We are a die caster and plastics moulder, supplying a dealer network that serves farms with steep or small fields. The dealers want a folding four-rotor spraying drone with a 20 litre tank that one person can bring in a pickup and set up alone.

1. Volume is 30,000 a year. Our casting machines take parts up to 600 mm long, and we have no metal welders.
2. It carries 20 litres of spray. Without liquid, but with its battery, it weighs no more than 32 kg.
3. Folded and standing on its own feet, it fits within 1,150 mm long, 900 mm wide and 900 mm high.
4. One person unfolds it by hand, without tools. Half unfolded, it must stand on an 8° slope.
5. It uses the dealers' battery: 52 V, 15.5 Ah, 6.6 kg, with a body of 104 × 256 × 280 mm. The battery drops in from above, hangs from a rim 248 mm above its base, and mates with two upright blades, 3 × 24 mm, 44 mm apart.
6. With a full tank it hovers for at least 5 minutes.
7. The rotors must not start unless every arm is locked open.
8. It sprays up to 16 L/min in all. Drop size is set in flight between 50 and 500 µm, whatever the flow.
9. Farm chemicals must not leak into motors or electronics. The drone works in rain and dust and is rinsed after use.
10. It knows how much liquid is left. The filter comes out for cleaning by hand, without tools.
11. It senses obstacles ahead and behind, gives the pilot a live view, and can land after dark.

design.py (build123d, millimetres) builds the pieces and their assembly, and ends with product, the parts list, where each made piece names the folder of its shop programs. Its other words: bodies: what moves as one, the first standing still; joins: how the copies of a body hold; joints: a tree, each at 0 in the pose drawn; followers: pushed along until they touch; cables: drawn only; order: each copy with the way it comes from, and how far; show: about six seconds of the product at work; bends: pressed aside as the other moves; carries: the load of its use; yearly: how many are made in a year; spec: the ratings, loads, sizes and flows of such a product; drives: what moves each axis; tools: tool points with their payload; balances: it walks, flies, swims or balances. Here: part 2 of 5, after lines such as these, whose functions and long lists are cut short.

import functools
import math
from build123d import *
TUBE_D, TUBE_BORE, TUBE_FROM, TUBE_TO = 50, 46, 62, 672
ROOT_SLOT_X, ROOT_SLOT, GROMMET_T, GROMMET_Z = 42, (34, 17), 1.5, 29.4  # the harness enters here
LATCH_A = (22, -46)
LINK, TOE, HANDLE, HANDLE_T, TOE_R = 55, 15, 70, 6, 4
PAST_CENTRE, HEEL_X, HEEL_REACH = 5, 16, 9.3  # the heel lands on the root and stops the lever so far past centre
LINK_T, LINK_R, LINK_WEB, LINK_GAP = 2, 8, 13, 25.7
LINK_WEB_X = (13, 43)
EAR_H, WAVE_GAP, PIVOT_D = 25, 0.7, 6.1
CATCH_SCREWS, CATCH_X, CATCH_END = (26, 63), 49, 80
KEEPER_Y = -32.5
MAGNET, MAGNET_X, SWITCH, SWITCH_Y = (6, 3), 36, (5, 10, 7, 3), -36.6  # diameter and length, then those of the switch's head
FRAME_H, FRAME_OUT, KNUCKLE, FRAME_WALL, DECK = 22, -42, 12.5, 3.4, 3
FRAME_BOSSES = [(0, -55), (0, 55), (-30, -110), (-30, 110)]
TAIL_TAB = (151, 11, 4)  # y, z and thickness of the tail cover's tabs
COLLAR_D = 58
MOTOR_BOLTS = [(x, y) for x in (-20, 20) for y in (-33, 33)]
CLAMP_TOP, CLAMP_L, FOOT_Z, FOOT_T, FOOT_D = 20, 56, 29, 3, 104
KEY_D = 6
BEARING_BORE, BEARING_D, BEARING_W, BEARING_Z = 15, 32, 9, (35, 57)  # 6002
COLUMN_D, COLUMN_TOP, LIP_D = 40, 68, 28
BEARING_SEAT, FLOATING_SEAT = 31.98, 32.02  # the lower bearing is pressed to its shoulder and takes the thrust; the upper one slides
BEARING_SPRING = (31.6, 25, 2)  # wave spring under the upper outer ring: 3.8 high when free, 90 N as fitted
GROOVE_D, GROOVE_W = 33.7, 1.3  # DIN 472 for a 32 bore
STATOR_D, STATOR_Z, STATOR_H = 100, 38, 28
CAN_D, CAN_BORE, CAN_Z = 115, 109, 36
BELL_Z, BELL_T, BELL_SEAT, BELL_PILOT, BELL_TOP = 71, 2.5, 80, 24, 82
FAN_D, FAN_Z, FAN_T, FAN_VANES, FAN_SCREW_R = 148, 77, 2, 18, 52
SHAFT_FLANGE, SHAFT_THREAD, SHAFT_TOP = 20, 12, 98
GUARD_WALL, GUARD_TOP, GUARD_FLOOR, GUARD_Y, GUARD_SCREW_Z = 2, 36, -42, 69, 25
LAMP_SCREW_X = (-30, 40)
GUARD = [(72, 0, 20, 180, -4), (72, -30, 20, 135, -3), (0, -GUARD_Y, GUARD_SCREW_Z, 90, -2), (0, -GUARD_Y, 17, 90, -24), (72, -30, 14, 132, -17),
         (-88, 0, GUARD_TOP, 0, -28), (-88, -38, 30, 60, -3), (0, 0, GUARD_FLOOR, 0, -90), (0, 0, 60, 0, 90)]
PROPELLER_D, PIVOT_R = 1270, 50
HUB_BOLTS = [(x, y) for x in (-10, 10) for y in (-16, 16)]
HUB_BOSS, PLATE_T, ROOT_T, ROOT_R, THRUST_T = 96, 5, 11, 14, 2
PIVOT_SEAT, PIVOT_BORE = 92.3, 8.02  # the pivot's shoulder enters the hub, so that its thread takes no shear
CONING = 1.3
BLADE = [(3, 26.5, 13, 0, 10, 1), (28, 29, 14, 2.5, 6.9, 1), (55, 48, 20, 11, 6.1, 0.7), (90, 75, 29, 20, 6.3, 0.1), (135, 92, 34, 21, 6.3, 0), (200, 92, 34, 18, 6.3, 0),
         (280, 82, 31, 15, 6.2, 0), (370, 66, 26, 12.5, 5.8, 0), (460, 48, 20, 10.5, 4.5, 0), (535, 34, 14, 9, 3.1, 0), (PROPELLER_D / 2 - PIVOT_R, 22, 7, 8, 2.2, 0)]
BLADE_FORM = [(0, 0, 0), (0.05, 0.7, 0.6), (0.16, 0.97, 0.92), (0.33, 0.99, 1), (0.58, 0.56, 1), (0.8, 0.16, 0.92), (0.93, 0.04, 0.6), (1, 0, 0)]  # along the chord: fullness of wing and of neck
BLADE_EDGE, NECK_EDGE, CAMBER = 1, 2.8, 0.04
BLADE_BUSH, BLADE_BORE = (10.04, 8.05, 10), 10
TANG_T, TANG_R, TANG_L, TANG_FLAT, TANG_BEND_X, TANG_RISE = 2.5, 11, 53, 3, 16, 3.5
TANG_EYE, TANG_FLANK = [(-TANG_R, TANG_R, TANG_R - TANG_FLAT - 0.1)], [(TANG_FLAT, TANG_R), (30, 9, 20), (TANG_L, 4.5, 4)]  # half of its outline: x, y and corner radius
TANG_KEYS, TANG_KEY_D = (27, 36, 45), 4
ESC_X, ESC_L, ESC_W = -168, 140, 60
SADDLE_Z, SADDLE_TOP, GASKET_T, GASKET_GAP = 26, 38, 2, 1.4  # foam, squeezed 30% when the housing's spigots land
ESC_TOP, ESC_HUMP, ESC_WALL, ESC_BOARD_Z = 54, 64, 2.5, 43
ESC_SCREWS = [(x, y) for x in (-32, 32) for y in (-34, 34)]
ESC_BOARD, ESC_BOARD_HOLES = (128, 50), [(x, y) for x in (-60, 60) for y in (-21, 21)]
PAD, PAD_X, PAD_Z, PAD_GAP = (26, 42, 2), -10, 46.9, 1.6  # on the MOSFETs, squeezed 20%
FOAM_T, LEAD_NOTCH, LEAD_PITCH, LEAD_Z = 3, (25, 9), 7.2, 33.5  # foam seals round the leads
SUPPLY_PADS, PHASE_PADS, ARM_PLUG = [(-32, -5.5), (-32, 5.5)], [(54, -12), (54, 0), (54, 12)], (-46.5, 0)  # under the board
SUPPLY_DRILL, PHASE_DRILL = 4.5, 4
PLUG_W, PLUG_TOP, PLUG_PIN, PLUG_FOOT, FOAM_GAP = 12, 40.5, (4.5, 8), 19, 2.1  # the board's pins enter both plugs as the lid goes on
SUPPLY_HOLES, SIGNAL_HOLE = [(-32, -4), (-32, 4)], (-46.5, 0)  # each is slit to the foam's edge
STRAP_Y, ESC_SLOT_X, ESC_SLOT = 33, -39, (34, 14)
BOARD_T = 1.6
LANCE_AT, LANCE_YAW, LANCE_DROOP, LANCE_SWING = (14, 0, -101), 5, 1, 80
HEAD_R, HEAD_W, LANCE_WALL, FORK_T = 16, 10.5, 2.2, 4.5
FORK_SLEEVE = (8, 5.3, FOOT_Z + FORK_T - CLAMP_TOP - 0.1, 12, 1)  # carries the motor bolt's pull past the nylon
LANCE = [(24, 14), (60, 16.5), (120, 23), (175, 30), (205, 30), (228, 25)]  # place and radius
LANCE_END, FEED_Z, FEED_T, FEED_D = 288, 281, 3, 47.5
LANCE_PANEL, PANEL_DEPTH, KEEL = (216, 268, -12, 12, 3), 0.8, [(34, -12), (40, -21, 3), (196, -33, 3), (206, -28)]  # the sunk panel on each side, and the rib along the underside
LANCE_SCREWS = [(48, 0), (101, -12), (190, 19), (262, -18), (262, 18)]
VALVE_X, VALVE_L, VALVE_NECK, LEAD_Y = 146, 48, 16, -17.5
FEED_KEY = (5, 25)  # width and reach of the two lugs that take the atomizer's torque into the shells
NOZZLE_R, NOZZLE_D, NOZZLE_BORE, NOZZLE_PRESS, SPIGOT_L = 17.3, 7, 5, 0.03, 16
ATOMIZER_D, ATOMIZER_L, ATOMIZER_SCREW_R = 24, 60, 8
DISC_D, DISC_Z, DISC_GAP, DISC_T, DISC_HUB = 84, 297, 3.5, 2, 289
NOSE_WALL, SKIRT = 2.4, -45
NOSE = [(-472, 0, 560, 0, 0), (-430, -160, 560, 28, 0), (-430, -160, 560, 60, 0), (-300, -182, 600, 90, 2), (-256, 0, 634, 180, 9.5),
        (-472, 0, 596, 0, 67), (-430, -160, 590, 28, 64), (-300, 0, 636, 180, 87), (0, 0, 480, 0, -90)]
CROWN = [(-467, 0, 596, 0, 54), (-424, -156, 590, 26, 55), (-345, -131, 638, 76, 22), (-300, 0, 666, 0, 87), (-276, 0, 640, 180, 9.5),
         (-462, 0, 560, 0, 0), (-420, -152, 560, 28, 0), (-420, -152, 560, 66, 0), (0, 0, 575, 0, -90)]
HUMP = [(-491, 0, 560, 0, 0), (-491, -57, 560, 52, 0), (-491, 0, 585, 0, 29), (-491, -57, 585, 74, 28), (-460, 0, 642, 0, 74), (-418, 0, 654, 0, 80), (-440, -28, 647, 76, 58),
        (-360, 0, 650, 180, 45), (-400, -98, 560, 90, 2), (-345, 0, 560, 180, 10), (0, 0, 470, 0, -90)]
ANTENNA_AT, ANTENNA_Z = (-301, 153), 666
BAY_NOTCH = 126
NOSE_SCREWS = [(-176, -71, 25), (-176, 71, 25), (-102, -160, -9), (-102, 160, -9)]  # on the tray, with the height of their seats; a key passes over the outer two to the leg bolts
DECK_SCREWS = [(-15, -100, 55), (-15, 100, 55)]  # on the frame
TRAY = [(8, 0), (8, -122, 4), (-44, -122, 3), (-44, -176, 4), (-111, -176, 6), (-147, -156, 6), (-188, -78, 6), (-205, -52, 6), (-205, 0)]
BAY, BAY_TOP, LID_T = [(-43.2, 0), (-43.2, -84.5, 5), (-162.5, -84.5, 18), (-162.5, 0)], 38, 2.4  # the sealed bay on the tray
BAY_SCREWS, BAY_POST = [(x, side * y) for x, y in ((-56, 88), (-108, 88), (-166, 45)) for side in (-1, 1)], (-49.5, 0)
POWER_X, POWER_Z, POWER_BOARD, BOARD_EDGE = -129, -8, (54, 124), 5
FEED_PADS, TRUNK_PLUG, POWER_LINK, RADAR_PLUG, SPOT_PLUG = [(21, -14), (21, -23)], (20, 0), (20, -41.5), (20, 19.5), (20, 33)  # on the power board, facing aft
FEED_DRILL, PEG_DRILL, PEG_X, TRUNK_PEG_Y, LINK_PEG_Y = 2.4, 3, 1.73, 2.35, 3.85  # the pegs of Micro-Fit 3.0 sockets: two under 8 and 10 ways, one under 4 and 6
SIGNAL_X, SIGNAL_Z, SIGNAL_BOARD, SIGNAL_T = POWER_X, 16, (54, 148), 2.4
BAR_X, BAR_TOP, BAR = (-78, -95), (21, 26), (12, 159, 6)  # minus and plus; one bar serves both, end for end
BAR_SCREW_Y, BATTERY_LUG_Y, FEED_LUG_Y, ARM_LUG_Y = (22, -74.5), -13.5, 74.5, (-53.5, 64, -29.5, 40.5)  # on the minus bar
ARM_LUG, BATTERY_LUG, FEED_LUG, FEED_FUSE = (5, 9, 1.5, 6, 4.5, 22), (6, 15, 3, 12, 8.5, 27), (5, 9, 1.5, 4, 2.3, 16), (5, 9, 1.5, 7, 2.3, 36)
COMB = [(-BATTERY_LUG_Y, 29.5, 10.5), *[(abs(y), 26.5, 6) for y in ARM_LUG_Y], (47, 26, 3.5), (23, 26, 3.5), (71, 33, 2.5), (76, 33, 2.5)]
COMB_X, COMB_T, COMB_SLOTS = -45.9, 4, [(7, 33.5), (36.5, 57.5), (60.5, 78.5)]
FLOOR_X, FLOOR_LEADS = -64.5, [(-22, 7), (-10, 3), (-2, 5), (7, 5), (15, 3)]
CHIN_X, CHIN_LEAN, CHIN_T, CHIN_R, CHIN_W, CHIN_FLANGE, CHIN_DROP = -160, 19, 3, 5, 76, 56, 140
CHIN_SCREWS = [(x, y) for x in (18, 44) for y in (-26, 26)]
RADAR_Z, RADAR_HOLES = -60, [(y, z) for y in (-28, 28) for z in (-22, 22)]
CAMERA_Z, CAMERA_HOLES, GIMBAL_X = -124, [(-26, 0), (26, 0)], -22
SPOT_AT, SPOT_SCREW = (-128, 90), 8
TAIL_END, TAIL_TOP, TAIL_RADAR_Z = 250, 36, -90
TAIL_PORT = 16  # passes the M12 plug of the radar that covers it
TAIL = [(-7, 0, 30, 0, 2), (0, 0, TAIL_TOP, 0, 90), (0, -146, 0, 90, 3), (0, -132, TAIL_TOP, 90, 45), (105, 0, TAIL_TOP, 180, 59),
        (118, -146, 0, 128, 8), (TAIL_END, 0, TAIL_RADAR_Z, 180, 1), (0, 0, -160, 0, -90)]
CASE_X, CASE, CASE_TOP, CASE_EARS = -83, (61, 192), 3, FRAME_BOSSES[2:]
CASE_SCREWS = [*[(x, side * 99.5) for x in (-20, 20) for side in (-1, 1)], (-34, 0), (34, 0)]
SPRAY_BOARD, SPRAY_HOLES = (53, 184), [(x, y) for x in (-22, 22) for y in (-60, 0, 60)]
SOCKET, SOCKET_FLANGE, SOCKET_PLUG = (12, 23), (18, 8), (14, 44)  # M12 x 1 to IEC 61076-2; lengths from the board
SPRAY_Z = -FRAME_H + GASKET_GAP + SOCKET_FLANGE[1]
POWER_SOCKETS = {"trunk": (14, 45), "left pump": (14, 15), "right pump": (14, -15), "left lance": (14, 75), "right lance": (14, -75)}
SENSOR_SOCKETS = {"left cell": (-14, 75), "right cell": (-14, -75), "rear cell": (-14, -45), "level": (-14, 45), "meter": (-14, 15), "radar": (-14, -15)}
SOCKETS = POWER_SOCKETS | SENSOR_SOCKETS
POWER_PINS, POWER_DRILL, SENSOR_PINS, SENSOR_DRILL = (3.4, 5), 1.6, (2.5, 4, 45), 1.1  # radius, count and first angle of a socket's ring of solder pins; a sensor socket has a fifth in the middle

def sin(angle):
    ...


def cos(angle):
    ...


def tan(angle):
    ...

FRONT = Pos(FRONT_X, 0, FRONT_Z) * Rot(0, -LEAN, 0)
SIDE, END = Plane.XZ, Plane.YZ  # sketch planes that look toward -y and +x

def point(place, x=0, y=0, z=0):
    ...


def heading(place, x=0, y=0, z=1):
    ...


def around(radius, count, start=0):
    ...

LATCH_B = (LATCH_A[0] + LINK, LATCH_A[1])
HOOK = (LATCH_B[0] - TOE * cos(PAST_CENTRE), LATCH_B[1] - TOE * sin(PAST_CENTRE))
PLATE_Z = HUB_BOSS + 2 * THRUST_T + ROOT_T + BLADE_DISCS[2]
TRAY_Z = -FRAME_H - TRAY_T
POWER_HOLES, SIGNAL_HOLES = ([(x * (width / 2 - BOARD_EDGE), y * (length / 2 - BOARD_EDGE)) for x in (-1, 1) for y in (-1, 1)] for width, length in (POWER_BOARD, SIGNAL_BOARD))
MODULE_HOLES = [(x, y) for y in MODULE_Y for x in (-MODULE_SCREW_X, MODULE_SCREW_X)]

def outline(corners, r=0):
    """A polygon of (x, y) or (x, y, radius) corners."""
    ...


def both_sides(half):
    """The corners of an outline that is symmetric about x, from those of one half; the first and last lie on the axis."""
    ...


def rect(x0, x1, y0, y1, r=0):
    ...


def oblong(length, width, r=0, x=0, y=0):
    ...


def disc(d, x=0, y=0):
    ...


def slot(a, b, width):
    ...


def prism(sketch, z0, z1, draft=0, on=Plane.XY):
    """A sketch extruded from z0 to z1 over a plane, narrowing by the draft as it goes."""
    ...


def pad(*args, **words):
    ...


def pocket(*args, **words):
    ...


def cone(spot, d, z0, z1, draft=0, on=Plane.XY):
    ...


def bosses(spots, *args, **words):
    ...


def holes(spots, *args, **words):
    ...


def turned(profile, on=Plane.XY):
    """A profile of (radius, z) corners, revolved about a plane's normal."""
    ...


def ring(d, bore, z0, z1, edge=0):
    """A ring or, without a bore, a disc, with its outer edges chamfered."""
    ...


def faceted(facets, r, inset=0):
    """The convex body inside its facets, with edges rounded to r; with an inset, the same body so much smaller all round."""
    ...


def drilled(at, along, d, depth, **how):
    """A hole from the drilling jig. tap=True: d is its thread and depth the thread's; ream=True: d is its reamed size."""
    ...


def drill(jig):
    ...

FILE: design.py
def make_latch_link():
    """A channel: two cheeks with the pivots, joined by a web on the outer side."""
    half, back = LINK_GAP / 2, -LINK_WEB + 2 * LINK_T
    with BuildPart() as link:
        pad(outline([(back, -half - LINK_T), (-LINK_WEB, -half - LINK_T, 2 * LINK_T - 0.01), (-LINK_WEB, half + LINK_T, 2 * LINK_T - 0.01), (back, half + LINK_T), (back, half),
                     (LINK_T - LINK_WEB, half, LINK_T - 0.01), (LINK_T - LINK_WEB, -half, LINK_T - 0.01), (back, -half)]), *LINK_WEB_X, on=END)
        for way in (1, -1):
            pad(slot((0, 0), (LINK, 0), 2 * LINK_R), way * half, way * (half + LINK_T))
            pad(rect(*LINK_WEB_X, back, 0), way * half, way * (half + LINK_T))
        holes([(0, 0), (LINK, 0)], PIVOT_D, -20, 20)
    return link.part


LEVER_FACE = 2  # the handle's inner face, which carries the catch
LEVER_HOLES = [drilled((0, 0, EAR_H / 2), (0, 0, -1), PIVOT_D, EAR_H + 2), drilled((MAGNET_X, LEVER_FACE, 0), (0, -1, 0), MAGNET[0] + 0.1, MAGNET[1]),
               *[drilled((x, LEVER_FACE, 0), (0, -1, 0), 3, HANDLE_T + 1, tap=True) for x in CATCH_SCREWS]]


def make_latch_lever(cast=False):
    """Turns about its origin; shut, its toe lies just outside the link's line of pull."""
    with BuildPart() as lever:
        for way in (1, -1):
            bosses([(0, 0)], 14, 0, way * EAR_H / 2, 1.5)
            pad(slot((HOOK[0] - LATCH_B[0], HOOK[1] - LATCH_B[1]), (0, 0), 2 * TOE_R), 0, way * 7, 1.5)
            pad(rect(0, HANDLE, LEVER_FACE - HANDLE_T, LEVER_FACE, 1.5), 0, way * (EAR_H / 2 - 0.5), 1)
            pad(rect(HEEL_X - 3, HEEL_X + 3, 0, HEEL_REACH, 1.5), 0, way * 4, 1)
        if cast:
            for way in (1, -1):
                holes([(0, 0)], 5.4, way * EAR_H / 2, 0, 2)
        else:
            drill(LEVER_HOLES)
    return lever.part


JAW_T, JAW_IN, BARB_Z = 1.4, 3.1, KEEPER_Y - LATCH_A[1] - LEVER_FACE


def make_safety_catch():
    """Lies on the handle with z toward the arm; two springy jaws snap into a hole in the root's rib."""
    with BuildPart() as catch:
        pad(rect(CATCH_SCREWS[0] - 5, CATCH_END - 1, -11, 11, 4), 0, 1.6, 1)
        for z in (1.6, -5):  # the thumb tab's rim wraps the handle's end
            pad(rect(CATCH_X + 6, CATCH_END, -13.9, 13.9, 3), 0, z, 1)
        pocket(rect(CATCH_X, CATCH_END - 1.6, -12.3, 12.3, 1.5), -5, 0, 1)
        for side in (-1, 1):
            pad(oblong(10, JAW_T, 0, CATCH_X, side * (JAW_IN + JAW_T / 2)), 1.6, BARB_Z + 1.8, 0.5)
            pad(outline([(side * (JAW_IN + 0.3), BARB_Z - 1.6), (side * (JAW_IN - 0.8), BARB_Z - 0.6), (side * (JAW_IN - 0.8), BARB_Z + 0.2), (side * (JAW_IN + 0.3), BARB_Z + 1.6)]),
                CATCH_X - 1.5, CATCH_X + 1.5, on=END)
        pocket(oblong(3.6, 2 * JAW_IN + 0.3, 0, CATCH_X), 0, 1.6)  # lets the mould reach under the barbs
        holes([(x, 0) for x in CATCH_SCREWS], 3.4, 0, 1.6)
    return catch.part


def make_root_grommet():
    """Lines the slot by which the leads enter an arm's root."""
    (length, width), top = ROOT_SLOT, GROMMET_Z
    with BuildPart() as grommet:
        pad(oblong(length, width, width / 2 - 0.5), top, top - 8, 2)
        pad(oblong(length + 4, width + 4, width / 2 + 1), top, top + GROMMET_T, 2)
        pocket(oblong(length - 2 * GROMMET_T, width - 2 * GROMMET_T, width / 2 - 2), top + GROMMET_T, top - 8, 0.5)
    return grommet.part


COLLAR_X, EYE_Z = (-14, 16, 26), 39.5


def make_arm_collar():
    with BuildPart() as collar:
        bosses([(0, 0)], COLLAR_D, COLLAR_X[0], COLLAR_X[2], on=END)
        bosses([(0, 0)], COLLAR_D + 3, *COLLAR_X[1:], on=END)
        pad(slot((0, 28), (0, EYE_Z), 17), *COLLAR_X[1:], on=END)
        holes([(0, 0)], TUBE_D - 1.2, COLLAR_X[0], COLLAR_X[2], on=END)
        holes([(0, EYE_Z)], 11.5, *COLLAR_X[1:], on=END)  # holds the hose
    return collar.part


# ---------------------------------------------------------------- speed controller

def make_controller_saddle():
    straps, floor = [(0, -STRAP_Y), (0, STRAP_Y)], SADDLE_Z + 2.5
    with BuildPart() as saddle:
        pad(oblong(ESC_L, ESC_W, 6), SADDLE_Z, SADDLE_TOP, 1)
        bosses(ESC_SCREWS, 9.5, SADDLE_Z, SADDLE_TOP, 1)
        pocket(oblong(ESC_L - 6, ESC_W - 6, 3), SADDLE_TOP, floor, 1)
        for x, _ in (SUPPLY_PADS[0], PHASE_PADS[0]):  # cradles for the plugs' feet
            for side in (-1, 1):
                add(prism(oblong(PLUG_W + 4, 5, 1, x, side * (PLUG_FOOT - 0.5)), floor, floor + 5, 1) - prism(oblong(PLUG_W + 0.4, 2 * PLUG_FOOT + 0.4, 0, x), floor + 5, floor, 1))
        pad(oblong(36, ESC_W - 1, 2), SADDLE_Z, 2, 0.7)
        pocket(oblong(30.5, ESC_W - 7, 1), 2, SADDLE_Z, 0.7)
        for x in (-62, 62):
            pad(oblong(2.6, 44, 0, x), SADDLE_Z, 15, 1)
        bosses(straps, 10, SADDLE_Z, 2, 0.7)
        holes([(0, 0)], TUBE_D, -ESC_L, ESC_L, on=END)
        holes(straps, 3.5, 2, 17, 0.7)
        holes([(0, side * (STRAP_Y + 0.3)) for side in (-1, 1)], 4.6, SADDLE_Z, 19.5, 1)
        holes(ESC_SCREWS, 2.95, SADDLE_TOP, SADDLE_Z, 0.7)
        pocket(oblong(ESC_SLOT[0], ESC_SLOT[1] + 4, 5, ESC_SLOT_X), SADDLE_Z, floor)  # harness
        pocket(oblong(10, LEAD_NOTCH[0], 0, ESC_L / 2), SADDLE_TOP, SADDLE_TOP - LEAD_NOTCH[1], 1)  # motor leads
    return saddle.part


def make_controller_strap():
    with BuildPart() as strap:
        bosses([(0, 0)], TUBE_D + 6, -20, 20, on=END)
        add(prism(oblong(35, 70), 0.5, -30, 1), mode=Mode.INTERSECT)
        pad(oblong(16, 2 * STRAP_Y + 12, 5), 0.5, -4, 1)
        pad(oblong(32, 22, 2), -20, -35, 1)  # rest
        add(prism(oblong(27, 17, 1), -35, -20, 1) - cone((0, 0), TUBE_D + 6, -20, 20, on=END), mode=Mode.SUBTRACT)
        holes([(0, 0)], TUBE_D, -20, 20, on=END)
        holes([(0, -STRAP_Y), (0, STRAP_Y)], 4.6, 1, -5)
    return strap.part


def gasket_outline():
    with BuildSketch() as sketch:
        RectangleRounded(ESC_L + 1, ESC_W + 1, 6.5)
        with Locations(*ESC_SCREWS):
            Circle(5.6)
    return sketch.face()


def make_controller_gasket():
    with BuildPart() as gasket:
        pad(gasket_outline(), 0, GASKET_T)
        pocket(oblong(ESC_L - 6, ESC_W - 6, 3), 0, GASKET_T)
        holes(ESC_SCREWS, 6.5, 0, GASKET_T)
    return gasket.part


def make_harness_seal():
    """Lies over the slot in the saddle's floor; its holes are smaller than the leads."""
    with BuildPart() as seal:
        pad(oblong(ESC_SLOT[0] + 10, ESC_SLOT[1] + 14, 6, ESC_SLOT_X), 0, FOAM_T)
        holes(SUPPLY_HOLES, 5.5, 0, FOAM_T)
        holes([SIGNAL_HOLE], 3, 0, FOAM_T)
    return seal.part


def make_lead_seal():
    """Fills the notch by which the motor's leads leave."""
    with BuildPart() as seal:
        pad(oblong(LEAD_NOTCH[0] + 0.6, LEAD_NOTCH[1] + 0.6, 0.5), 0, FOAM_T)
        holes([(n * LEAD_PITCH, 0) for n in (-1, 0, 1)], 4.5, 0, FOAM_T)
    return seal.part


ESC_RIM, ESC_EAR = SADDLE_TOP + GASKET_GAP, 5
ESC_HOLES = [*[drilled((x, y, ESC_RIM + ESC_EAR), (0, 0, -1), 3.9, ESC_EAR + 3) for x, y in ESC_SCREWS], *[drilled((x, y, ESC_BOARD_Z + BOARD_T), (0, 0, 1), 3, 5.5, tap=True) for x, y in ESC_BOARD_HOLES]]


def make_controller_housing(cast=False):
    """A finned lid with a hump over the capacitors; the board hangs under it."""
    with BuildPart() as lid:
        pad(oblong(ESC_L, ESC_W, 6), ESC_RIM, ESC_TOP, 1.5)
        pad(rect(0.5 - ESC_L / 2, -22, 0.5 - ESC_W / 2, ESC_W / 2 - 0.5, 5.5), ESC_TOP, ESC_HUMP, 4)
        bosses(ESC_SCREWS, 10, ESC_RIM, ESC_RIM + ESC_EAR, 2)
        bosses(ESC_SCREWS, 6.4, ESC_RIM, SADDLE_TOP, 3)
        for k in range(12):
            pad(oblong(2.4, ESC_W - 6, 0.8, -14 + 7 * k), ESC_TOP, ESC_HUMP - 1, 2.5)
        pocket(oblong(ESC_L - 2 * ESC_WALL, ESC_W - 2 * ESC_WALL, 3.5), ESC_RIM, ESC_TOP - ESC_WALL, 3)
        pocket(rect(3.2 - ESC_L / 2, -24.5, 3.2 - ESC_W / 2, ESC_W / 2 - 3.2, 2.8), ESC_TOP - ESC_WALL, ESC_HUMP - ESC_WALL, 3)
        pad(oblong(PAD[0] + 1, PAD[1] + 1, 1, PAD_X), ESC_TOP - ESC_WALL, PAD_Z + PAD_GAP, 5)
        for x, y in ESC_BOARD_HOLES:
            bosses([(x, y)], 6.6, ESC_BOARD_Z + BOARD_T, (ESC_HUMP if x < 0 else ESC_TOP) - ESC_WALL, -2)
        if not cast:
            drill(ESC_HOLES)
    return lid.part


def board(length, width, spots, thickness=BOARD_T, pins=()):
    """pins: the connectors' holes, each kind as its spots and its drill."""
    with BuildPart() as card:
        pad(oblong(length, width, 3), 0, thickness)
        for places, drill in [(spots, 3.2), *pins]:
            holes(places, drill, 0, thickness)
    return card.part


def make_controller_board():
    return board(*ESC_BOARD, ESC_BOARD_HOLES, pins=[(SUPPLY_PADS, SUPPLY_DRILL), (PHASE_PADS, PHASE_DRILL)])


# ---------------------------------------------------------------- motor

def make_motor_clamp():
    """One of two like die-cast halves that grip the tube; a peg keys it against turning."""
    with BuildPart() as clamp:
        bosses([(0, 0)], TUBE_D + 4.6, -CLAMP_L, CLAMP_L, on=END)
        add(prism(oblong(CLAMP_L, 70), 0.5, 30, 1.5), mode=Mode.INTERSECT)
        pad(oblong(CLAMP_L, 80, 6), 0.5, 3, 2)
        for x in {x for x, _ in MOTOR_BOLTS}:
            pad(oblong(4, 66, 0, x), 3, CLAMP_TOP - 1, 1.5)
        bosses(MOTOR_BOLTS, 12, 3, CLAMP_TOP, 1.5)
        holes([(0, 0)], TUBE_D, -CLAMP_L, CLAMP_L, on=END)
        bosses([(0, 0)], KEY_D - 0.1, TUBE_D / 2 + 1, TUBE_D / 2 - 2, 2)
        holes(MOTOR_BOLTS, 5.5, CLAMP_TOP, 0, -2)
    return clamp.part


LIP_Z = (BEARING_Z[0] + BEARING_W, BEARING_Z[1] - BEARING_SPRING[2])
EAR_Y = GUARD_Y - GUARD_WALL - 0.3
FOOT_HOLES = [*[drilled((x, y, CLAMP_TOP), (0, 0, 1), 5, 14, tap=True) for x, y in MOTOR_BOLTS], *[drilled((0, side * EAR_Y, GUARD_SCREW_Z), (0, -side, 0), 3, 10, tap=True) for side in (-1, 1)]]


def make_motor_foot(cast=False):
    """Carries the stator on its column and both bearings in it."""
    top, low, (under, over) = FOOT_Z + FOOT_T, BEARING_Z[0], LIP_Z
    r, upper, seat = BEARING_SEAT / 2, FLOATING_SEAT / 2, COLUMN_D / 2
    with BuildPart() as foot:
        bosses([(0, 0)], FOOT_D, FOOT_Z, top, 3)
        pad(oblong(8, 2 * EAR_Y, 1.5), FOOT_Z, top, 3)
        pad(rect(46, FOOT_D / 2 + 0.5, -6, 6, 1.5), FOOT_Z, top, 1)  # takes the gate
        for side in (-1, 1):
            pad(oblong(8, 16, 1.5, 0, side * (EAR_Y - 8)), FOOT_Z, GUARD_SCREW_Z - 4, 2)
        bosses(MOTOR_BOLTS, 10.5, FOOT_Z, CLAMP_TOP, 2)
        bosses([(0, 0)], COLUMN_D + 5, top, STATOR_Z + 0.5 * cast, 2)
        for a in (0, 180):
            pocket(outline([(27, -11), (45, -17), (45, 17), (27, 11)], 4).rotate(Axis.Z, a), top, FOOT_Z, 3)  # cooling air
        pocket(rect(-FOOT_D, -40, -9, 9), top, FOOT_Z, 3)  # phase leads
        if cast:
            bosses([(0, 0)], COLUMN_D + 1.8, STATOR_Z, COLUMN_TOP, 1)
            holes([(0, 0)], BEARING_D - 0.6, FOOT_Z, under - 0.5, 2)
            holes([(0, 0)], BEARING_D - 0.6, COLUMN_TOP, over + 0.5, 2)
            holes([(0, 0)], LIP_D - 0.6, under - 0.5, over + 0.5, 2)
        else:
            add(turned([(0, STATOR_Z), (seat, STATOR_Z), (seat, COLUMN_TOP - 0.5), (seat - 0.5, COLUMN_TOP), (0, COLUMN_TOP)]))
            add(turned([(0, FOOT_Z), (r + 0.5, FOOT_Z), (r, FOOT_Z + 0.5), (r, low - GROOVE_W), (GROOVE_D / 2, low - GROOVE_W), (GROOVE_D / 2, low), (r, low), (r, under),
                        (LIP_D / 2, under), (LIP_D / 2, over), (upper, over), (upper, COLUMN_TOP - 0.5), (upper + 0.5, COLUMN_TOP), (0, COLUMN_TOP)]), mode=Mode.SUBTRACT)
            drill(FOOT_HOLES)
    return foot.part


SHAFT_FOOT, SHAFT_STEP = BEARING_Z[0] - 3, BELL_TOP - 3
SHAFT = [(SHAFT_THREAD / 2 - 1, SHAFT_TOP), (SHAFT_THREAD / 2, SHAFT_TOP - 1), (SHAFT_THREAD / 2, BELL_TOP - 0.5), (4.8, BELL_TOP - 1.7), (4.8, SHAFT_STEP - 1.5), (BEARING_BORE / 2 - 0.5, SHAFT_STEP - 1.5),
         (BEARING_BORE / 2, SHAFT_STEP - 2), (BEARING_BORE / 2, BEARING_Z[0]), (SHAFT_FLANGE / 2, BEARING_Z[0]), (SHAFT_FLANGE / 2, SHAFT_FOOT)]


SHAFT_HOLES = [drilled((x, 0, SHAFT_FOOT), (0, 0, 1), 3, 4) for x in (-4.5, 4.5)]  # a pin spanner holds it against its lock nut


def make_motor_shaft():
    with BuildPart() as shaft:
        add(turned([(0, SHAFT_TOP), *SHAFT, (0, SHAFT_FOOT)]))
        drill(SHAFT_HOLES)
    return shaft.part


SPACER = (20, 15.5, BEARING_Z[1] - BEARING_Z[0] - BEARING_W)


def make_bearing_spacer():
    with BuildPart() as spacer:
        add(ring(*SPACER[:2], 0, SPACER[2]))
    return spacer.part


FAN_SCREWS = around(FAN_SCREW_R, 3)
BELL_NOSE, SPIGOT_Z = BEARING_Z[1] + BEARING_W, 67
BELL_HOLES = [*[drilled((x, y, BELL_SEAT), (0, 0, -1), 5, 11, tap=True) for x, y in HUB_BOLTS], *[drilled((x, y, BELL_Z + BELL_T), (0, 0, -1), 3, 8, tap=True) for x, y in FAN_SCREWS]]


def make_rotor_bell(cast=False):
    """Spoked plate whose spigot takes the magnet ring, and whose rim is the floor of the fan."""
    top, stock = BELL_Z + BELL_T, 0.5 * cast
    with BuildPart() as bell:
        bosses([(0, 0)], FAN_D, BELL_Z, top, 3)
        bosses([(0, 0)], CAN_BORE - 0.06 + 2.4 * stock, BELL_Z, SPIGOT_Z, 3 * cast)
        holes([(0, 0)], 2 * FAN_SCREW_R - 6, SPIGOT_Z, BELL_Z, 4)
        bosses([(0, 0)], SHAFT_FLANGE + 0.6, BELL_Z, BELL_NOSE - stock, 3)
        bosses([(0, 0)], BELL_PILOT + 2, top, BELL_SEAT + stock, 3)
        bosses([(0, 0)], BELL_PILOT - 0.06 + 2.4 * stock, BELL_SEAT, BELL_TOP + stock, 3 * cast)
        bosses(HUB_BOLTS, 10.5, top, BELL_SEAT + stock, 3)
        for k in range(6):
            pocket(outline([(30, -10), (45, -18), (45, 18), (30, 10)], 4).rotate(Axis.Z, 60 * k), top, BELL_Z, 3)
            pad(rect(11, 47, -1.5, 1.5, 1).rotate(Axis.Z, 30 + 60 * k), top, FAN_Z - 0.5, 3)
        if cast:
            holes([(0, 0)], BEARING_BORE - 0.6, BELL_NOSE - stock, BELL_TOP + stock, 2)
        else:
            holes([(0, 0)], BEARING_BORE + 0.02, BELL_NOSE, BELL_TOP)
            drill(BELL_HOLES)
    return bell.part


def make_fan_cover():
    floor = BELL_Z + BELL_T
    with BuildPart() as fan:
        bosses([(0, 0)], FAN_D, FAN_Z, FAN_Z + FAN_T, 2)
        for k in range(FAN_VANES):
            pad(rect(58, FAN_D / 2 - 0.3, -0.8, 0.8).rotate(Axis.Z, 360 * k / FAN_VANES), FAN_Z, floor, 1)
        bosses(FAN_SCREWS, 7.5, FAN_Z, floor, 1)
        holes([(0, 0)], 50, FAN_Z, FAN_Z + FAN_T)
        holes(FAN_SCREWS, 3.4, floor, FAN_Z + FAN_T)
    return fan.part


def guard_body(inset=0):
    return faceted(GUARD, 6, inset)


def guard_notch():
    """Lets the tube in."""
    return outline([(-28.5, 50), (-26.5, -25.3, 26), (26.5, -25.3, 26), (28.5, 50)])


def make_motor_guard():
    floor = GUARD_FLOOR + GUARD_WALL
    with BuildPart() as guard:
        add(guard_body())
        add(guard_body(GUARD_WALL), mode=Mode.SUBTRACT)
        add(prism(rect(49, 80, -1.2, 1.2), GUARD_FLOOR, FOOT_Z - 0.2, 0.5) & guard_body(GUARD_WALL / 2))  # this rib and the notch keep it from rocking on its screws
        split(bisect_by=Plane.XY.offset(GUARD_TOP), keep=Keep.BOTTOM)
        pocket(guard_notch(), -100, -40, on=END)
        pocket(oblong(46, 40, 5, LANCE_AT[0]), GUARD_FLOOR, floor)  # lance fork or lamp lead
        holes([(x, 0) for x in LAMP_SCREW_X], 3.4, GUARD_FLOOR, floor)
        for side in (-1, 1):
            holes([(0, GUARD_SCREW_Z)], 3.4, side * (GUARD_Y + 1), side * (EAR_Y - 1), on=SIDE)
            holes([(0, GUARD_SCREW_Z)], 6.5, side * (GUARD_Y + 1), side * (GUARD_Y - 0.4), on=SIDE)
    return guard.part


# ---------------------------------------------------------------- propeller

PIVOTS = [(0, -PIVOT_R), (0, PIVOT_R)]
HUB_STOCK, HUB_ROOM, HUB_PARTING = 1, SHAFT_TOP + 2, BELL_SEAT + 4


def make_blade_hub(forged=False):
    stock, mid = HUB_STOCK * forged, HUB_PARTING
    with BuildPart() as hub:
        for shape, top in ((oblong(36, 48, 8), PLATE_Z + stock), (slot(*PIVOTS, 16), mid + 6), *[(disc(26, *p), HUB_BOSS + stock) for p in PIVOTS]):
            pad(shape, mid, top, 3)
        pad(oblong(36, 48, 8), mid, BELL_SEAT - stock, 3)
        for shape in (slot(*PIVOTS, 16), *[disc(26, *p) for p in PIVOTS]):
            pad(shape, mid, mid - 3, 3)
        if not forged:
            holes([(0, 0)], BELL_PILOT, BELL_SEAT, HUB_ROOM)
            holes(HUB_BOLTS, 5.5, BELL_SEAT, PLATE_Z)
            holes(PIVOTS, 6, BELL_SEAT, HUB_BOSS)
            holes(PIVOTS, PIVOT_BORE, PIVOT_SEAT, HUB_BOSS)
    return hub.part

HUB_PLATE = [(13, -PIVOT_R - 13, 11), (21, 0, 40), (13, PIVOT_R + 13, 11), (-13, PIVOT_R + 13, 11), (-21, 0, 40), (-13, -PIVOT_R - 13, 11)]


def make_hub_plate():
    with BuildPart() as plate:
        pad(outline(HUB_PLATE), 0, PLATE_T)
        holes(HUB_BOLTS, 5.5, 0, PLATE_T)
        holes(PIVOTS, 8.1, 0, PLATE_T)
    return plate.part


def blade_line(row, hand, face=0):
    """Points from the leading to the trailing edge on a section's upper (1) or lower (-1) face, or on its mean line."""
    x, chord, lead, pitch, thick, blunt = row
    edge, points = BLADE_EDGE + blunt * (NECK_EDGE - BLADE_EDGE), []
    for along, wing, neck in BLADE_FORM:
        y, camber = lead - chord * along, 4 * CAMBER * chord * along * (1 - along) * min(pitch / 8, 1)
        depth = edge + (thick - edge) * (wing + blunt * (neck - wing))
        points.append(Vector(x, hand * y, y * tan(pitch) + camber + max(x - 20, 0) * tan(CONING) + face * depth / 2))
    return points


def blade_section(row, hand):
    upper, lower = blade_line(row, hand, 1), blade_line(row, hand, -1)
    back, belly = (Edge.make_spline(line, parameters=[along for along, *_ in BLADE_FORM]) for line in (upper, lower))
    return Face(Wire([back, Edge.make_line(upper[-1], lower[-1]), belly, Edge.make_line(lower[0], upper[0])]))


def make_blade_tang():
    """The nylon runs through its three holes and keys it."""
    half, far, side = TANG_T / 2, TANG_L + 5, TANG_EYE + TANG_FLANK
    knee, rise = half * tan(TANG_RISE / 2), (far - TANG_BEND_X) * tan(TANG_RISE)
    with BuildPart() as tang:
        pad(outline([(-far, -half), (TANG_BEND_X + knee, -half, 2 * TANG_T), (far, rise - half), (far, rise + half), (TANG_BEND_X - knee, half, TANG_T), (-far, half)]), -TANG_R - 1, TANG_R + 1, on=SIDE)
        add(prism(outline([*side, *[(x, -y, *r) for x, y, *r in side[::-1]]]), -ROOT_T, ROOT_T), mode=Mode.INTERSECT)
        holes([(0, 0)], BLADE_BORE, -ROOT_T, ROOT_T)
        holes([(x, 0) for x in TANG_KEYS], TANG_KEY_D, -ROOT_T, ROOT_T)
    return tang.part


def blade(hand):
    """Along x from its pivot; hand 1 leads with its +y edge and turns anticlockwise."""
    with BuildPart() as wing:
        loft([blade_section(row, hand) for row in BLADE])
        for way in (1, -1):
            pad(disc(2 * ROOT_R) - oblong(2, 20, 0, -ROOT_R - 0.6), 0, way * ROOT_T / 2, 0.6)  # the flat takes the gate
        holes([(0, 0)], BLADE_BORE, -ROOT_T, ROOT_T)
        add(make_blade_tang(), mode=Mode.SUBTRACT)
    return wing.part


def make_clockwise_blade():
    return blade(-1)


def make_anticlockwise_blade():
    return blade(1)


# ---------------------------------------------------------------- spray lance

FORK_FLOOR, CHEEK_T, PLUNGER_Y = LANCE_AT[2] + HEAD_R + 1, 4, 4.5


def fork_plane(side):
    return Plane((Pos(LANCE_AT[0], 0, 0) * Rot(0, 0, side * LANCE_YAW)))


def fork_holes(side):
    place = fork_plane(side).location
    return [drilled(point(place, 0, HEAD_W + CHEEK_T + 0.6, LANCE_AT[2]), heading(place, 0, -1, 0), 8.2, 2 * (HEAD_W + CHEEK_T) + 3),
            drilled(point(place, 0, PLUNGER_Y, FORK_FLOOR + 14), (0, 0, -1), 8, 17, tap=True)]


def lance_fork(side, moulded=False):
    """Hangs on the motor's bolts; side is -1 on the left arm."""
    on, top, gap = fork_plane(side), -FOOT_Z - FORK_T, HEAD_W + 0.1
    with BuildPart() as fork:
        pad(oblong(72, 78, 8), -FOOT_Z, top, 1)
        bosses(MOTOR_BOLTS, 12, -FOOT_Z, -CLAMP_TOP, 1)
        pad(oblong(35, 2 * (gap + CHEEK_T) + 2, 3), top, LANCE_AT[2] - HEAD_R, 0.7, on)
        pocket(oblong(29.5, 2 * (gap + CHEEK_T) - 3.5, 2), -FOOT_Z, FORK_FLOOR + 2.6, 0.7, on)
        pocket(oblong(50, 2 * gap + 0.36), LANCE_AT[2] - HEAD_R, FORK_FLOOR, 0.5, on)
        add(on.location * prism(rect(-20, 20, LANCE_AT[2] - 20, LANCE_AT[2]) - rect(-16.5, 16.5, LANCE_AT[2] - HEAD_R, 0, 15), -20, 20, on=SIDE), mode=Mode.SUBTRACT)
        bosses([(0, PLUNGER_Y)], 14.5, FORK_FLOOR + 2, FORK_FLOOR + 14, 1, on)
        holes([(0, PLUNGER_Y)], 6.3, FORK_FLOOR + 14, FORK_FLOOR, 0.7, on)
        holes(MOTOR_BOLTS, FORK_SLEEVE[0] + 0.1, -FOOT_Z, -CLAMP_TOP, -0.7)
        holes(MOTOR_BOLTS, FORK_SLEEVE[0] + 0.1, -FOOT_Z, top, -0.7)
        if not moulded:
            drill(fork_holes(side))
    return fork.part


def make_left_fork():
    return lance_fork(-1)


def make_right_fork():
    return lance_fork(1)


def lance_body(way, inset=0):
    """One half of the lance's outer body, on that side of z = 0; with an inset, the room in it."""
    (x0, r0), (x1, r1) = LANCE[0], LANCE[-1]
    end = [(FEED_Z - 5, r1 - inset), (LANCE_END + 1, r1 - inset), (LANCE_END + 1, 0)] if inset else [(FEED_Z - 8, r1), (FEED_Z - 3, r1 + 1.8), (LANCE_END - 1, r1 + 1.8), (LANCE_END, 0)]
    with BuildPart() as body:
        with BuildSketch():
            with BuildLine():
                Spline([(x, r - inset) for x, r in LANCE])
                Polyline((x1, r1 - inset), *end, (x0 - 6 + inset, 0), (x0 - 4 + inset, r0 - 4 - inset), (x0, r0 - inset))
            make_face()
        revolve(axis=Axis.X, revolution_arc=360)
        split(bisect_by=Plane.XY, keep=Keep.TOP if way > 0 else Keep.BOTTOM)
        bosses([(0, 0)], 2 * (HEAD_R - 1.5 * inset), 0, way * (HEAD_W - inset), 1)
        pad(rect(0, x0 + 4, inset - 9.5, 9.5 - inset), 0, way * (HEAD_W - 1 - inset), 1)
    return body.part


LANCE_WELL_Z, LANCE_PORTS, PORT_FROM = 3, ((78, 15), (63, 6)), 10  # hose and lead enter from above, the hose at a slant


def lance_half(way):
    """y is up on the stowed lance; the half on +z takes the screws' heads."""
    inside = lance_body(way, LANCE_WALL / 2)
    with BuildPart() as half:
        add(lance_body(way))
        pad(rect(8, HEAD_R + 0.98, 9.5, 12.5, 0.6).rotate(Axis.Z, 90 + LANCE_DROOP + LANCE_SWING), 0, way * (HEAD_W - 1), 1)  # stops against the fork
        pad(outline([*KEEL, (KEEL[-1][0], 0), (KEEL[0][0], 0)]), 0, way * 1.4, 1)
        add([lance_body(way, LANCE_WALL), prism(rect(*LANCE_PANEL), way * 32, way * 15, 2) - lance_body(way, PANEL_DEPTH)], mode=Mode.SUBTRACT)
        bosses([(0, 0)], 15.5, way * (HEAD_W - 1), 0, 1)
        for x in (VALVE_X - VALVE_L / 2 - 1.1, VALVE_X + VALVE_L / 2 + 1.1):
            add(prism(oblong(2.6, 70, 0, x), way * 32, 0, 0.5) & inside)
        for spot in LANCE_SCREWS:
            add((cone(spot, 12, 32, 0, 1) if way > 0 else cone(spot, 6.4, -32, 0, 0.55)) & inside)
        holes([(0, 0)], VALVE_NECK, VALVE_X - 30, VALVE_X + 30, on=END)
        holes([(LEAD_Y, 0)], 5, VALVE_X - 30, VALVE_X + 30, on=END)  # lead to the atomizer
        holes([(0, 0)], FEED_D, FEED_Z - 0.05, FEED_Z + FEED_T + 0.05, on=END)  # the last two screws draw it shut on the feed ring
        pocket(oblong(2 * FEED_KEY[1] + 0.2, FEED_KEY[0] + 0.05), FEED_Z - 0.05, FEED_Z + FEED_T + 0.05, on=END)
        for x, d in LANCE_PORTS:
            holes([(x, 0)], d, -PORT_FROM, -30, on=SIDE)
        holes([(0, 0)], 8.2, 0, way * HEAD_W)
        for a in (90 - LANCE_DROOP, 90 - LANCE_DROOP - LANCE_SWING):  # detents
            pocket(outline([(HEAD_R - 1.1, 0), (HEAD_R + 1, -3), (HEAD_R + 1, 3)]).rotate(Axis.Z, 180 - a), way * HEAD_W, 0, 0.5)
        if way > 0:
            holes(LANCE_SCREWS, 7.4, 32, LANCE_WELL_Z, 1)
            holes(LANCE_SCREWS, 3.2, 0, LANCE_WELL_Z)
        else:
            holes(LANCE_SCREWS, 2.5, 0, -12, 0.7)
    return half.part


def make_lance_shell():
    return lance_half(1)


def make_lance_back():
    return lance_half(-1)


ATOMIZER_SCREWS = [(-ATOMIZER_SCREW_R, 0), (ATOMIZER_SCREW_R, 0)]


FEED_HOLES = [drilled((0, NOZZLE_R, FEED_Z), (0, 0, 1), NOZZLE_D, FEED_T + 9, ream=True), *[drilled((x, y, FEED_Z), (0, 0, 1), 3.4, FEED_T + 1) for x, y in ATOMIZER_SCREWS]]


def make_feed_ring(cast=False):
    """Closes the lance, carries the atomizer's motor and hands its heat to the liquid; z runs along the lance."""
    top = FEED_Z + FEED_T
    with BuildPart() as feed:
        bosses([(0, 0)], FEED_D, FEED_Z, top)
        pad(oblong(2 * FEED_KEY[1], FEED_KEY[0]), FEED_Z, top)
        bosses([(0, NOZZLE_R)], NOZZLE_D + 3.4, top, top + 6, 2)
        bosses([(0, 0)], 2 * NOZZLE_R - 1, top, top + 6, 2)  # keeps the spray off the motor
        holes([(0, 0)], 2 * NOZZLE_R - 7.8, top + 6, top, 2)
        holes([(0, 0)], 9.3, top, FEED_Z, 3)
        if not cast:
            drill(FEED_HOLES)
    return feed.part


NOZZLE_L = DISC_Z - 2.5 - FEED_Z
NOZZLE = [(2.9, SPIGOT_L), (3.6, SPIGOT_L - 4), (3.2, SPIGOT_L - 5), (3.2, 1.5), (4.2, 1.5), (4.2, 0), ((NOZZLE_D + NOZZLE_PRESS) / 2, 0), ((NOZZLE_D + NOZZLE_PRESS) / 2, 0.6 - NOZZLE_L), (NOZZLE_D / 2 - 0.3, -NOZZLE_L)]


def make_nozzle():
    """A barb for 6 mm hose on a tube that lines the feed ring; its collar bears on z = 0."""
    with BuildPart() as nozzle:
        add(turned([(NOZZLE_BORE / 2, SPIGOT_L), *NOZZLE, (NOZZLE_BORE / 2, -NOZZLE_L)]))
    return nozzle.part


def keyed(d):
    """A shaft's section with one flat."""
    return (disc(d) - rect(d / 2 - 0.5, d, -d, d)).face()


def make_spray_disc():
    with BuildPart() as plate:
        bosses([(0, 0)], DISC_D, DISC_Z, DISC_Z + DISC_T)
        bosses([(0, 0)], 10, DISC_Z, DISC_HUB, 1)
        for k in range(16):
            pad(rect(25, DISC_D / 2 - 0.5, -0.7, 0.7).rotate(Axis.Z, 22.5 * k), DISC_Z, DISC_Z - DISC_GAP, 1)
        pocket(keyed(5.05), DISC_HUB, DISC_Z + DISC_T)
    return plate.part


def make_disc_lid():
    z = DISC_Z - DISC_GAP
    with BuildPart() as lid:
        add(turned([(23.8, z + 1), (23.5, z - 4), (25.2, z - 4), (27, z - 1.6), (DISC_D / 2, z - 1.6), (DISC_D / 2, z), (24.9, z), (24.9, z + 1)]))
    return lid.part


# ---------------------------------------------------------------- nose and tail

def antenna_seat(side):
    return FRONT.inverse() * Pos(ANTENNA_AT[0], side * ANTENNA_AT[1], ANTENNA_Z)


@functools.cache
def nose_body(inset=0):
    """The nose as one solid in the front frame's coordinates, running on below its skirt."""
    with BuildPart() as nose:
        for facets, r in ((NOSE, 6), (CROWN, 8), (HUMP, 5)):
            add(FRONT.inverse() * faceted(facets, r, inset))
        for side in (-1, 1):
            seat = antenna_seat(side)
            plinth = prism(oblong(50 - 2 * inset, 48 - 2 * inset, 10 - inset, seat.position.X - 1, seat.position.Y), 30, 100, 3)
            add(plinth.split(Plane(seat).offset(-inset), Keep.BOTTOM))
        pocket(rect(-inset, 100, -BAY_NOTCH - inset, BAY_NOTCH + inset, 6 + inset), 110, -100, 1)
    return nose.part


def wells(seats, top, wall=NOSE_WALL):
    """Outsides of the screw wells that reach down to their seats."""
    return [cone(seat, 8 + 2 * wall + 2 * (top - seat[2]) * tan(1), top, seat[2] + NOSE_WALL - wall, 1) for seat in seats]


def nose_notches():
    """Room in the skirt for the frame with its harnesses, and for the radar."""
    return [prism(outline([(-108, -120), (-100, 8, 10), (-58, 37, 10), (90, 37), (90, -120)]), -250, 250, on=SIDE),
            prism(outline([(-88, SKIRT - 1), (-56, TRAY_Z, 4), (56, TRAY_Z, 4), (88, SKIRT - 1)]), -280, -175, on=END)]


def make_nose_cover():
    seats = NOSE_SCREWS + DECK_SCREWS
    with BuildPart() as cover:
        add(nose_body())
        add(nose_body(NOSE_WALL) - wells(seats, 100), mode=Mode.SUBTRACT)
        add(wells(seats, 100, 0), mode=Mode.SUBTRACT)
        for seat in seats:
            holes([seat], 4.4, seat[2] - 1, seat[2] + NOSE_WALL + 1)
        split(bisect_by=Plane.XY.offset(SKIRT), keep=Keep.TOP)
        add(nose_notches(), mode=Mode.SUBTRACT)
        for side in (-1, 1):
            seat = antenna_seat(side).position
            holes([(seat.X, seat.Y)], 11.5, seat.Z - 6, seat.Z + 3)
    return cover.part


def shifted(spots, by):
    return [(by + x, y) for x, y in spots]


def inside(plan, inset):
    return offset(plan, -inset, mode=Mode.PRIVATE).face()


def screw_ears(plan, screws, width):
    return [slot(spot, tuple(plan.outer_wire().closest_points(Vertex(*spot, 0))[0])[:2], width) for spot in screws]


def sealed_wall(plan, screws, floor, top):
    """A wall whose rim bites its lid's gasket; the lid lands on spigots round its screws."""
    for shape in (plan, *screw_ears(plan, screws, 8.6)):
        pad(shape, floor, top, 0.5)
    pocket(inside(plan, 2.6), top, floor, 0.5)
    bosses(screws, 6, top, top + GASKET_GAP)


def lid(plan, screws, ribs):
    with BuildPart() as cover:
        for shape in (plan, *screw_ears(plan, [spot for spot in screws if not plan.is_inside((*spot, 0))], 9)):
            pad(shape, 0, LID_T, 1)
        for a, b in ribs:
            pad(slot(a, b, 1.8), LID_T, LID_T + 5, 1)
        holes(screws, 3.8, 0, LID_T)
    return cover.part


def lid_gasket(plan, posts=()):
    with BuildPart() as gasket:
        pad(plan, -GASKET_T, 0)
        pocket(inside(plan, 7.4) - [disc(13, *spot) for spot in posts], -GASKET_T, 0)
        holes(posts, 6.4, -GASKET_T, 0)
    return gasket.part


BAY_PLAN = outline(both_sides(BAY))
BAR_SCREWS = [[(x, way * y) for y in BAR_SCREW_Y] for x, way in zip(BAR_X, (1, -1))]
SPOT_SCREWS = [(SPOT_AT[0] + x, side * SPOT_AT[1]) for side in (-1, 1) for x in (-SPOT_SCREW, SPOT_SCREW)]


def make_nose_tray():
    floor, plan, chin = -FRAME_H, outline(both_sides(TRAY)), shifted(CHIN_SCREWS, CHIN_X)
    with BuildPart() as tray:
        pad(plan, TRAY_Z, floor + 12, 1)
        pocket(inside(plan, 2.6), floor + 12, floor, 1)
        pocket(rect(-47.5, 20, -190, 190), floor + 12, floor, 1)
        sealed_wall(BAY_PLAN, BAY_SCREWS, floor, BAY_TOP)
        loft([Pos(0, 0, z) * outline([(BAY_POST[0] - r, -r, r - 1), (BAY[0][0] - 1, -r), (BAY[0][0] - 1, r), (BAY_POST[0] - r, r, r - 1)]) for z, r in ((floor, 5.3), (BAY_TOP, 4.7))])
        bosses([BAY_POST], 6, BAY_TOP, BAY_TOP + GASKET_GAP)
        for side in (-1, 1):
            pad(oblong(58, 3, 0, -78, side * 173.5), floor, FRAME_H, 0.6)  # closes the nose behind the latch
            pad(rect(-166, -49, side * 112 - 1.1, side * 112 + 1.1), floor, floor + 7, 0.7)
            for a, b in COMB_SLOTS:
                pocket(rect(COMB_X - 0.5, -40, side * a, side * b), BAY_TOP, FRAME_H, 1)
        for spots, top, d, pilot in ((shifted(POWER_HOLES, POWER_X), POWER_Z, 7, 2.4), (shifted(SIGNAL_HOLES, SIGNAL_X), SIGNAL_Z, 8, 2.4),
                                     *[(spots, top - BAR[2], 8, 2.9) for spots, top in zip(BAR_SCREWS, BAR_TOP)], *[([seat], seat[2], 9.5, 2.9) for seat in NOSE_SCREWS]):
            bosses(spots, d, floor, top, 0.7)
            holes(spots, pilot + 0.1, top, top - 13, 0.7)
            if top - 16 > TRAY_Z:
                holes(spots, d - 4, TRAY_Z, top - 15, 0.7)
        holes([*BAY_SCREWS, BAY_POST], 2.9, BAY_TOP + GASKET_GAP, BAY_TOP - 11, 0.5)
        for spots, d in ((BAY_SCREWS, 4.6), ([BAY_POST], 5.6)):
            holes(spots, d, TRAY_Z, BAY_TOP - 13, 0.5)
        bosses(chin, 9, floor, floor + 10.5, 0.7)  # closed above, so that the bay stays dry
        holes(chin, 3.6, TRAY_Z, floor + 8.5, 0.7)
        holes(FRAME_BOSSES, 4.5, TRAY_Z, floor)
        holes(SPOT_SCREWS, 3.4, TRAY_Z, floor)
        pocket(rect(FLOOR_X - 5, FLOOR_X + 5, FLOOR_LEADS[0][0] - 5, FLOOR_LEADS[-1][0] + 5, 3), floor, TRAY_Z, 2)
    return tray.part


def make_bay_lid():
    return lid(BAY_PLAN, [*BAY_SCREWS, BAY_POST], [*[((x, -76), (x, 76)) for x in (-58, -108)], *[((-48, y), (-158, y)) for y in (-38, 38)]])


def make_bay_gasket():
    return lid_gasket(BAY_PLAN, [BAY_POST])


def make_lead_comb():
    """Glued behind the slots in the bay's rear wall; x runs along the wall, y up it."""
    with BuildPart() as comb:
        pad(rect(5.6, 79.5, FRAME_H - 5, BAY_TOP), 0, COMB_T)
        for along, height, d in COMB:
            holes([(along, height)], d - 0.5, 0, COMB_T)
    return comb.part


def make_floor_seal():
    with BuildPart() as seal:
        pad(rect(-9, 9, FLOOR_LEADS[0][0] - 10, FLOOR_LEADS[-1][0] + 10, 4), 0, COMB_T)
        for y, d in FLOOR_LEADS:
            holes([(0, y)], d - 0.5, 0, COMB_T)
    return seal.part


BAR_HOLES = [*[drilled((0, y, 0), (0, 0, -1), 4, BAR[2] + 1) for y in BAR_SCREW_Y],
             *[drilled((0, y, 0), (0, 0, -1), d, BAR[2] + 2, tap=True) for d, spots in ((ARM_LUG[0], (*ARM_LUG_Y, FEED_LUG_Y)), (BATTERY_LUG[0], (BATTERY_LUG_Y,))) for y in spots]]


def make_bus_bar():
    with BuildPart() as bar:
        pad(oblong(*BAR[:2]), 0, -BAR[2])
        drill(BAR_HOLES)
    return bar.part


def make_power_board():
    pegs = [(x + PEG_X, y + side * peg_y) for (x, y), peg_y in ((TRUNK_PLUG, TRUNK_PEG_Y), (POWER_LINK, LINK_PEG_Y)) for side in SIDES]
    pegs += [(x + PEG_X, y) for x, y in (RADAR_PLUG, SPOT_PLUG)]
    return board(*POWER_BOARD, POWER_HOLES, pins=[(FEED_PADS, FEED_DRILL), (pegs, PEG_DRILL)])


def make_signal_board():
    return board(*SIGNAL_BOARD, SIGNAL_HOLES + MODULE_HOLES, SIGNAL_T)


CASE_PLAN = oblong(*CASE, 5)


def make_spray_case():
    """Its floor runs on under the rear frame as two ribbed ears."""
    mounts = shifted(CASE_EARS, -CASE_X)
    with BuildPart() as case:
        for shape in (CASE_PLAN, *screw_ears(CASE_PLAN, CASE_SCREWS, 8.6)):
            pad(shape, -FRAME_H, TRAY_Z, 1)
        for x, y in mounts:
            side = math.copysign(1, y)
            pad(outline([(0, y - side * 36), (x + 8, y - side * 20, 5), (x + 8, y + side * 8, 5), (x - 12, y + side * 8, 5), (0, y - side * 14)]), -FRAME_H, TRAY_Z, 1)
            pad(slot((4, y - side * 22), (x + 4, y - side * 7.5), 2.4), TRAY_Z, TRAY_Z - 6, 1)
        sealed_wall(CASE_PLAN, CASE_SCREWS, -FRAME_H, CASE_TOP)
        bosses(SPRAY_HOLES, 7, -FRAME_H, SPRAY_Z, 0.7)
        holes(SPRAY_HOLES, 2.5, SPRAY_Z, -FRAME_H - 1, 0.7)
        holes(CASE_SCREWS, 2.9, CASE_TOP + GASKET_GAP, CASE_TOP - 11, 0.5)
        holes(CASE_SCREWS, 4.6, TRAY_Z, CASE_TOP - 13, 0.5)
        holes(SOCKETS.values(), SOCKET[0] + 0.4, -FRAME_H, TRAY_Z)
        holes(mounts, 4.5, -FRAME_H, TRAY_Z)
    return case.part


def make_case_lid():
    return lid(CASE_PLAN, CASE_SCREWS, [((x, -86), (x, 86)) for x in (-24, 24)])


def make_case_gasket():
    return lid_gasket(CASE_PLAN)


def make_socket_seal():
    with BuildPart() as seal:
        pad(oblong(*SPRAY_BOARD, 3), 0, GASKET_T)
        holes(SOCKETS.values(), SOCKET[0] - 0.5, 0, GASKET_T)  # stretched over each socket
        holes(SPRAY_HOLES, 7.2, 0, GASKET_T)
    return seal.part


def make_spray_board():
    power, sensor = ([(x + a, y + b) for x, y in spots.values() for a, b in around(*ring)] for spots, ring in ((POWER_SOCKETS, POWER_PINS), (SENSOR_SOCKETS, SENSOR_PINS)))
    return board(*SPRAY_BOARD, SPRAY_HOLES, pins=[(power, POWER_DRILL), ([*sensor, *SENSOR_SOCKETS.values()], SENSOR_DRILL)])


CHIN_HOLES = [(y, RADAR_Z + z) for y, z in RADAR_HOLES] + [(y, CAMERA_Z + z) for y, z in CAMERA_HOLES]


def make_sensor_bracket():
    """The flange lies under z = 0; the plate hangs from the origin, leaning forward."""
    plate, inner = END.rotated((0, CHIN_LEAN, 0)), CHIN_T * tan(45 - CHIN_LEAN / 2)
    tip = (-CHIN_DROP * sin(CHIN_LEAN), -CHIN_DROP * cos(CHIN_LEAN))
    with BuildPart() as bracket:
        pad(outline([(CHIN_FLANGE, 0), (0, 0, CHIN_R + CHIN_T), tip, (tip[0] + CHIN_T * cos(CHIN_LEAN), tip[1] - CHIN_T * sin(CHIN_LEAN)), (inner, -CHIN_T, CHIN_R), (CHIN_FLANGE, -CHIN_T)]),
            -CHIN_W / 2, CHIN_W / 2, on=SIDE)
        holes(CHIN_SCREWS, 4.6, 0, -CHIN_T)
        holes(CHIN_HOLES, 4.5, 0, CHIN_T, on=plate)
        holes([(0, RADAR_Z), (0, CAMERA_Z)], 14, 0, CHIN_T, on=plate)  # leads
    return bracket.part


TAIL_SEATS = [(-x, y, FRAME_H) for x, y in FRAME_BOSSES]
TAIL_FACE = Pos(TAIL_END, 0, TAIL_RADAR_Z) * Rot(0, -1, 0)
TAIL_HOLES = [drilled(point(TAIL_FACE, 0, y, z), heading(TAIL_FACE, -1, 0, 0), d, 4) for y, z, d in (*[(*h, 4.5) for h in RADAR_HOLES], (0, 0, TAIL_PORT))]
TAIL_HOLES += [drilled((TAIL_TAB[2] - FRAME_OUT, side * TAIL_TAB[0], TAIL_TAB[1]), (-1, 0, 0), 4.5, TAIL_TAB[2] + 1) for side in (-1, 1)]


def tail_tabs():
    """Screwed to the frame's back, they take the radar's leverage off the roof."""
    y, _, thick = TAIL_TAB
    return [prism(oblong(2 * thick, 12.4, 1, -FRAME_OUT, side * (y - 0.6)), 0, FRAME_H - 2, 1) for side in (-1, 1)]


def tail_body(inset=0):
    return faceted(TAIL, 6, inset)
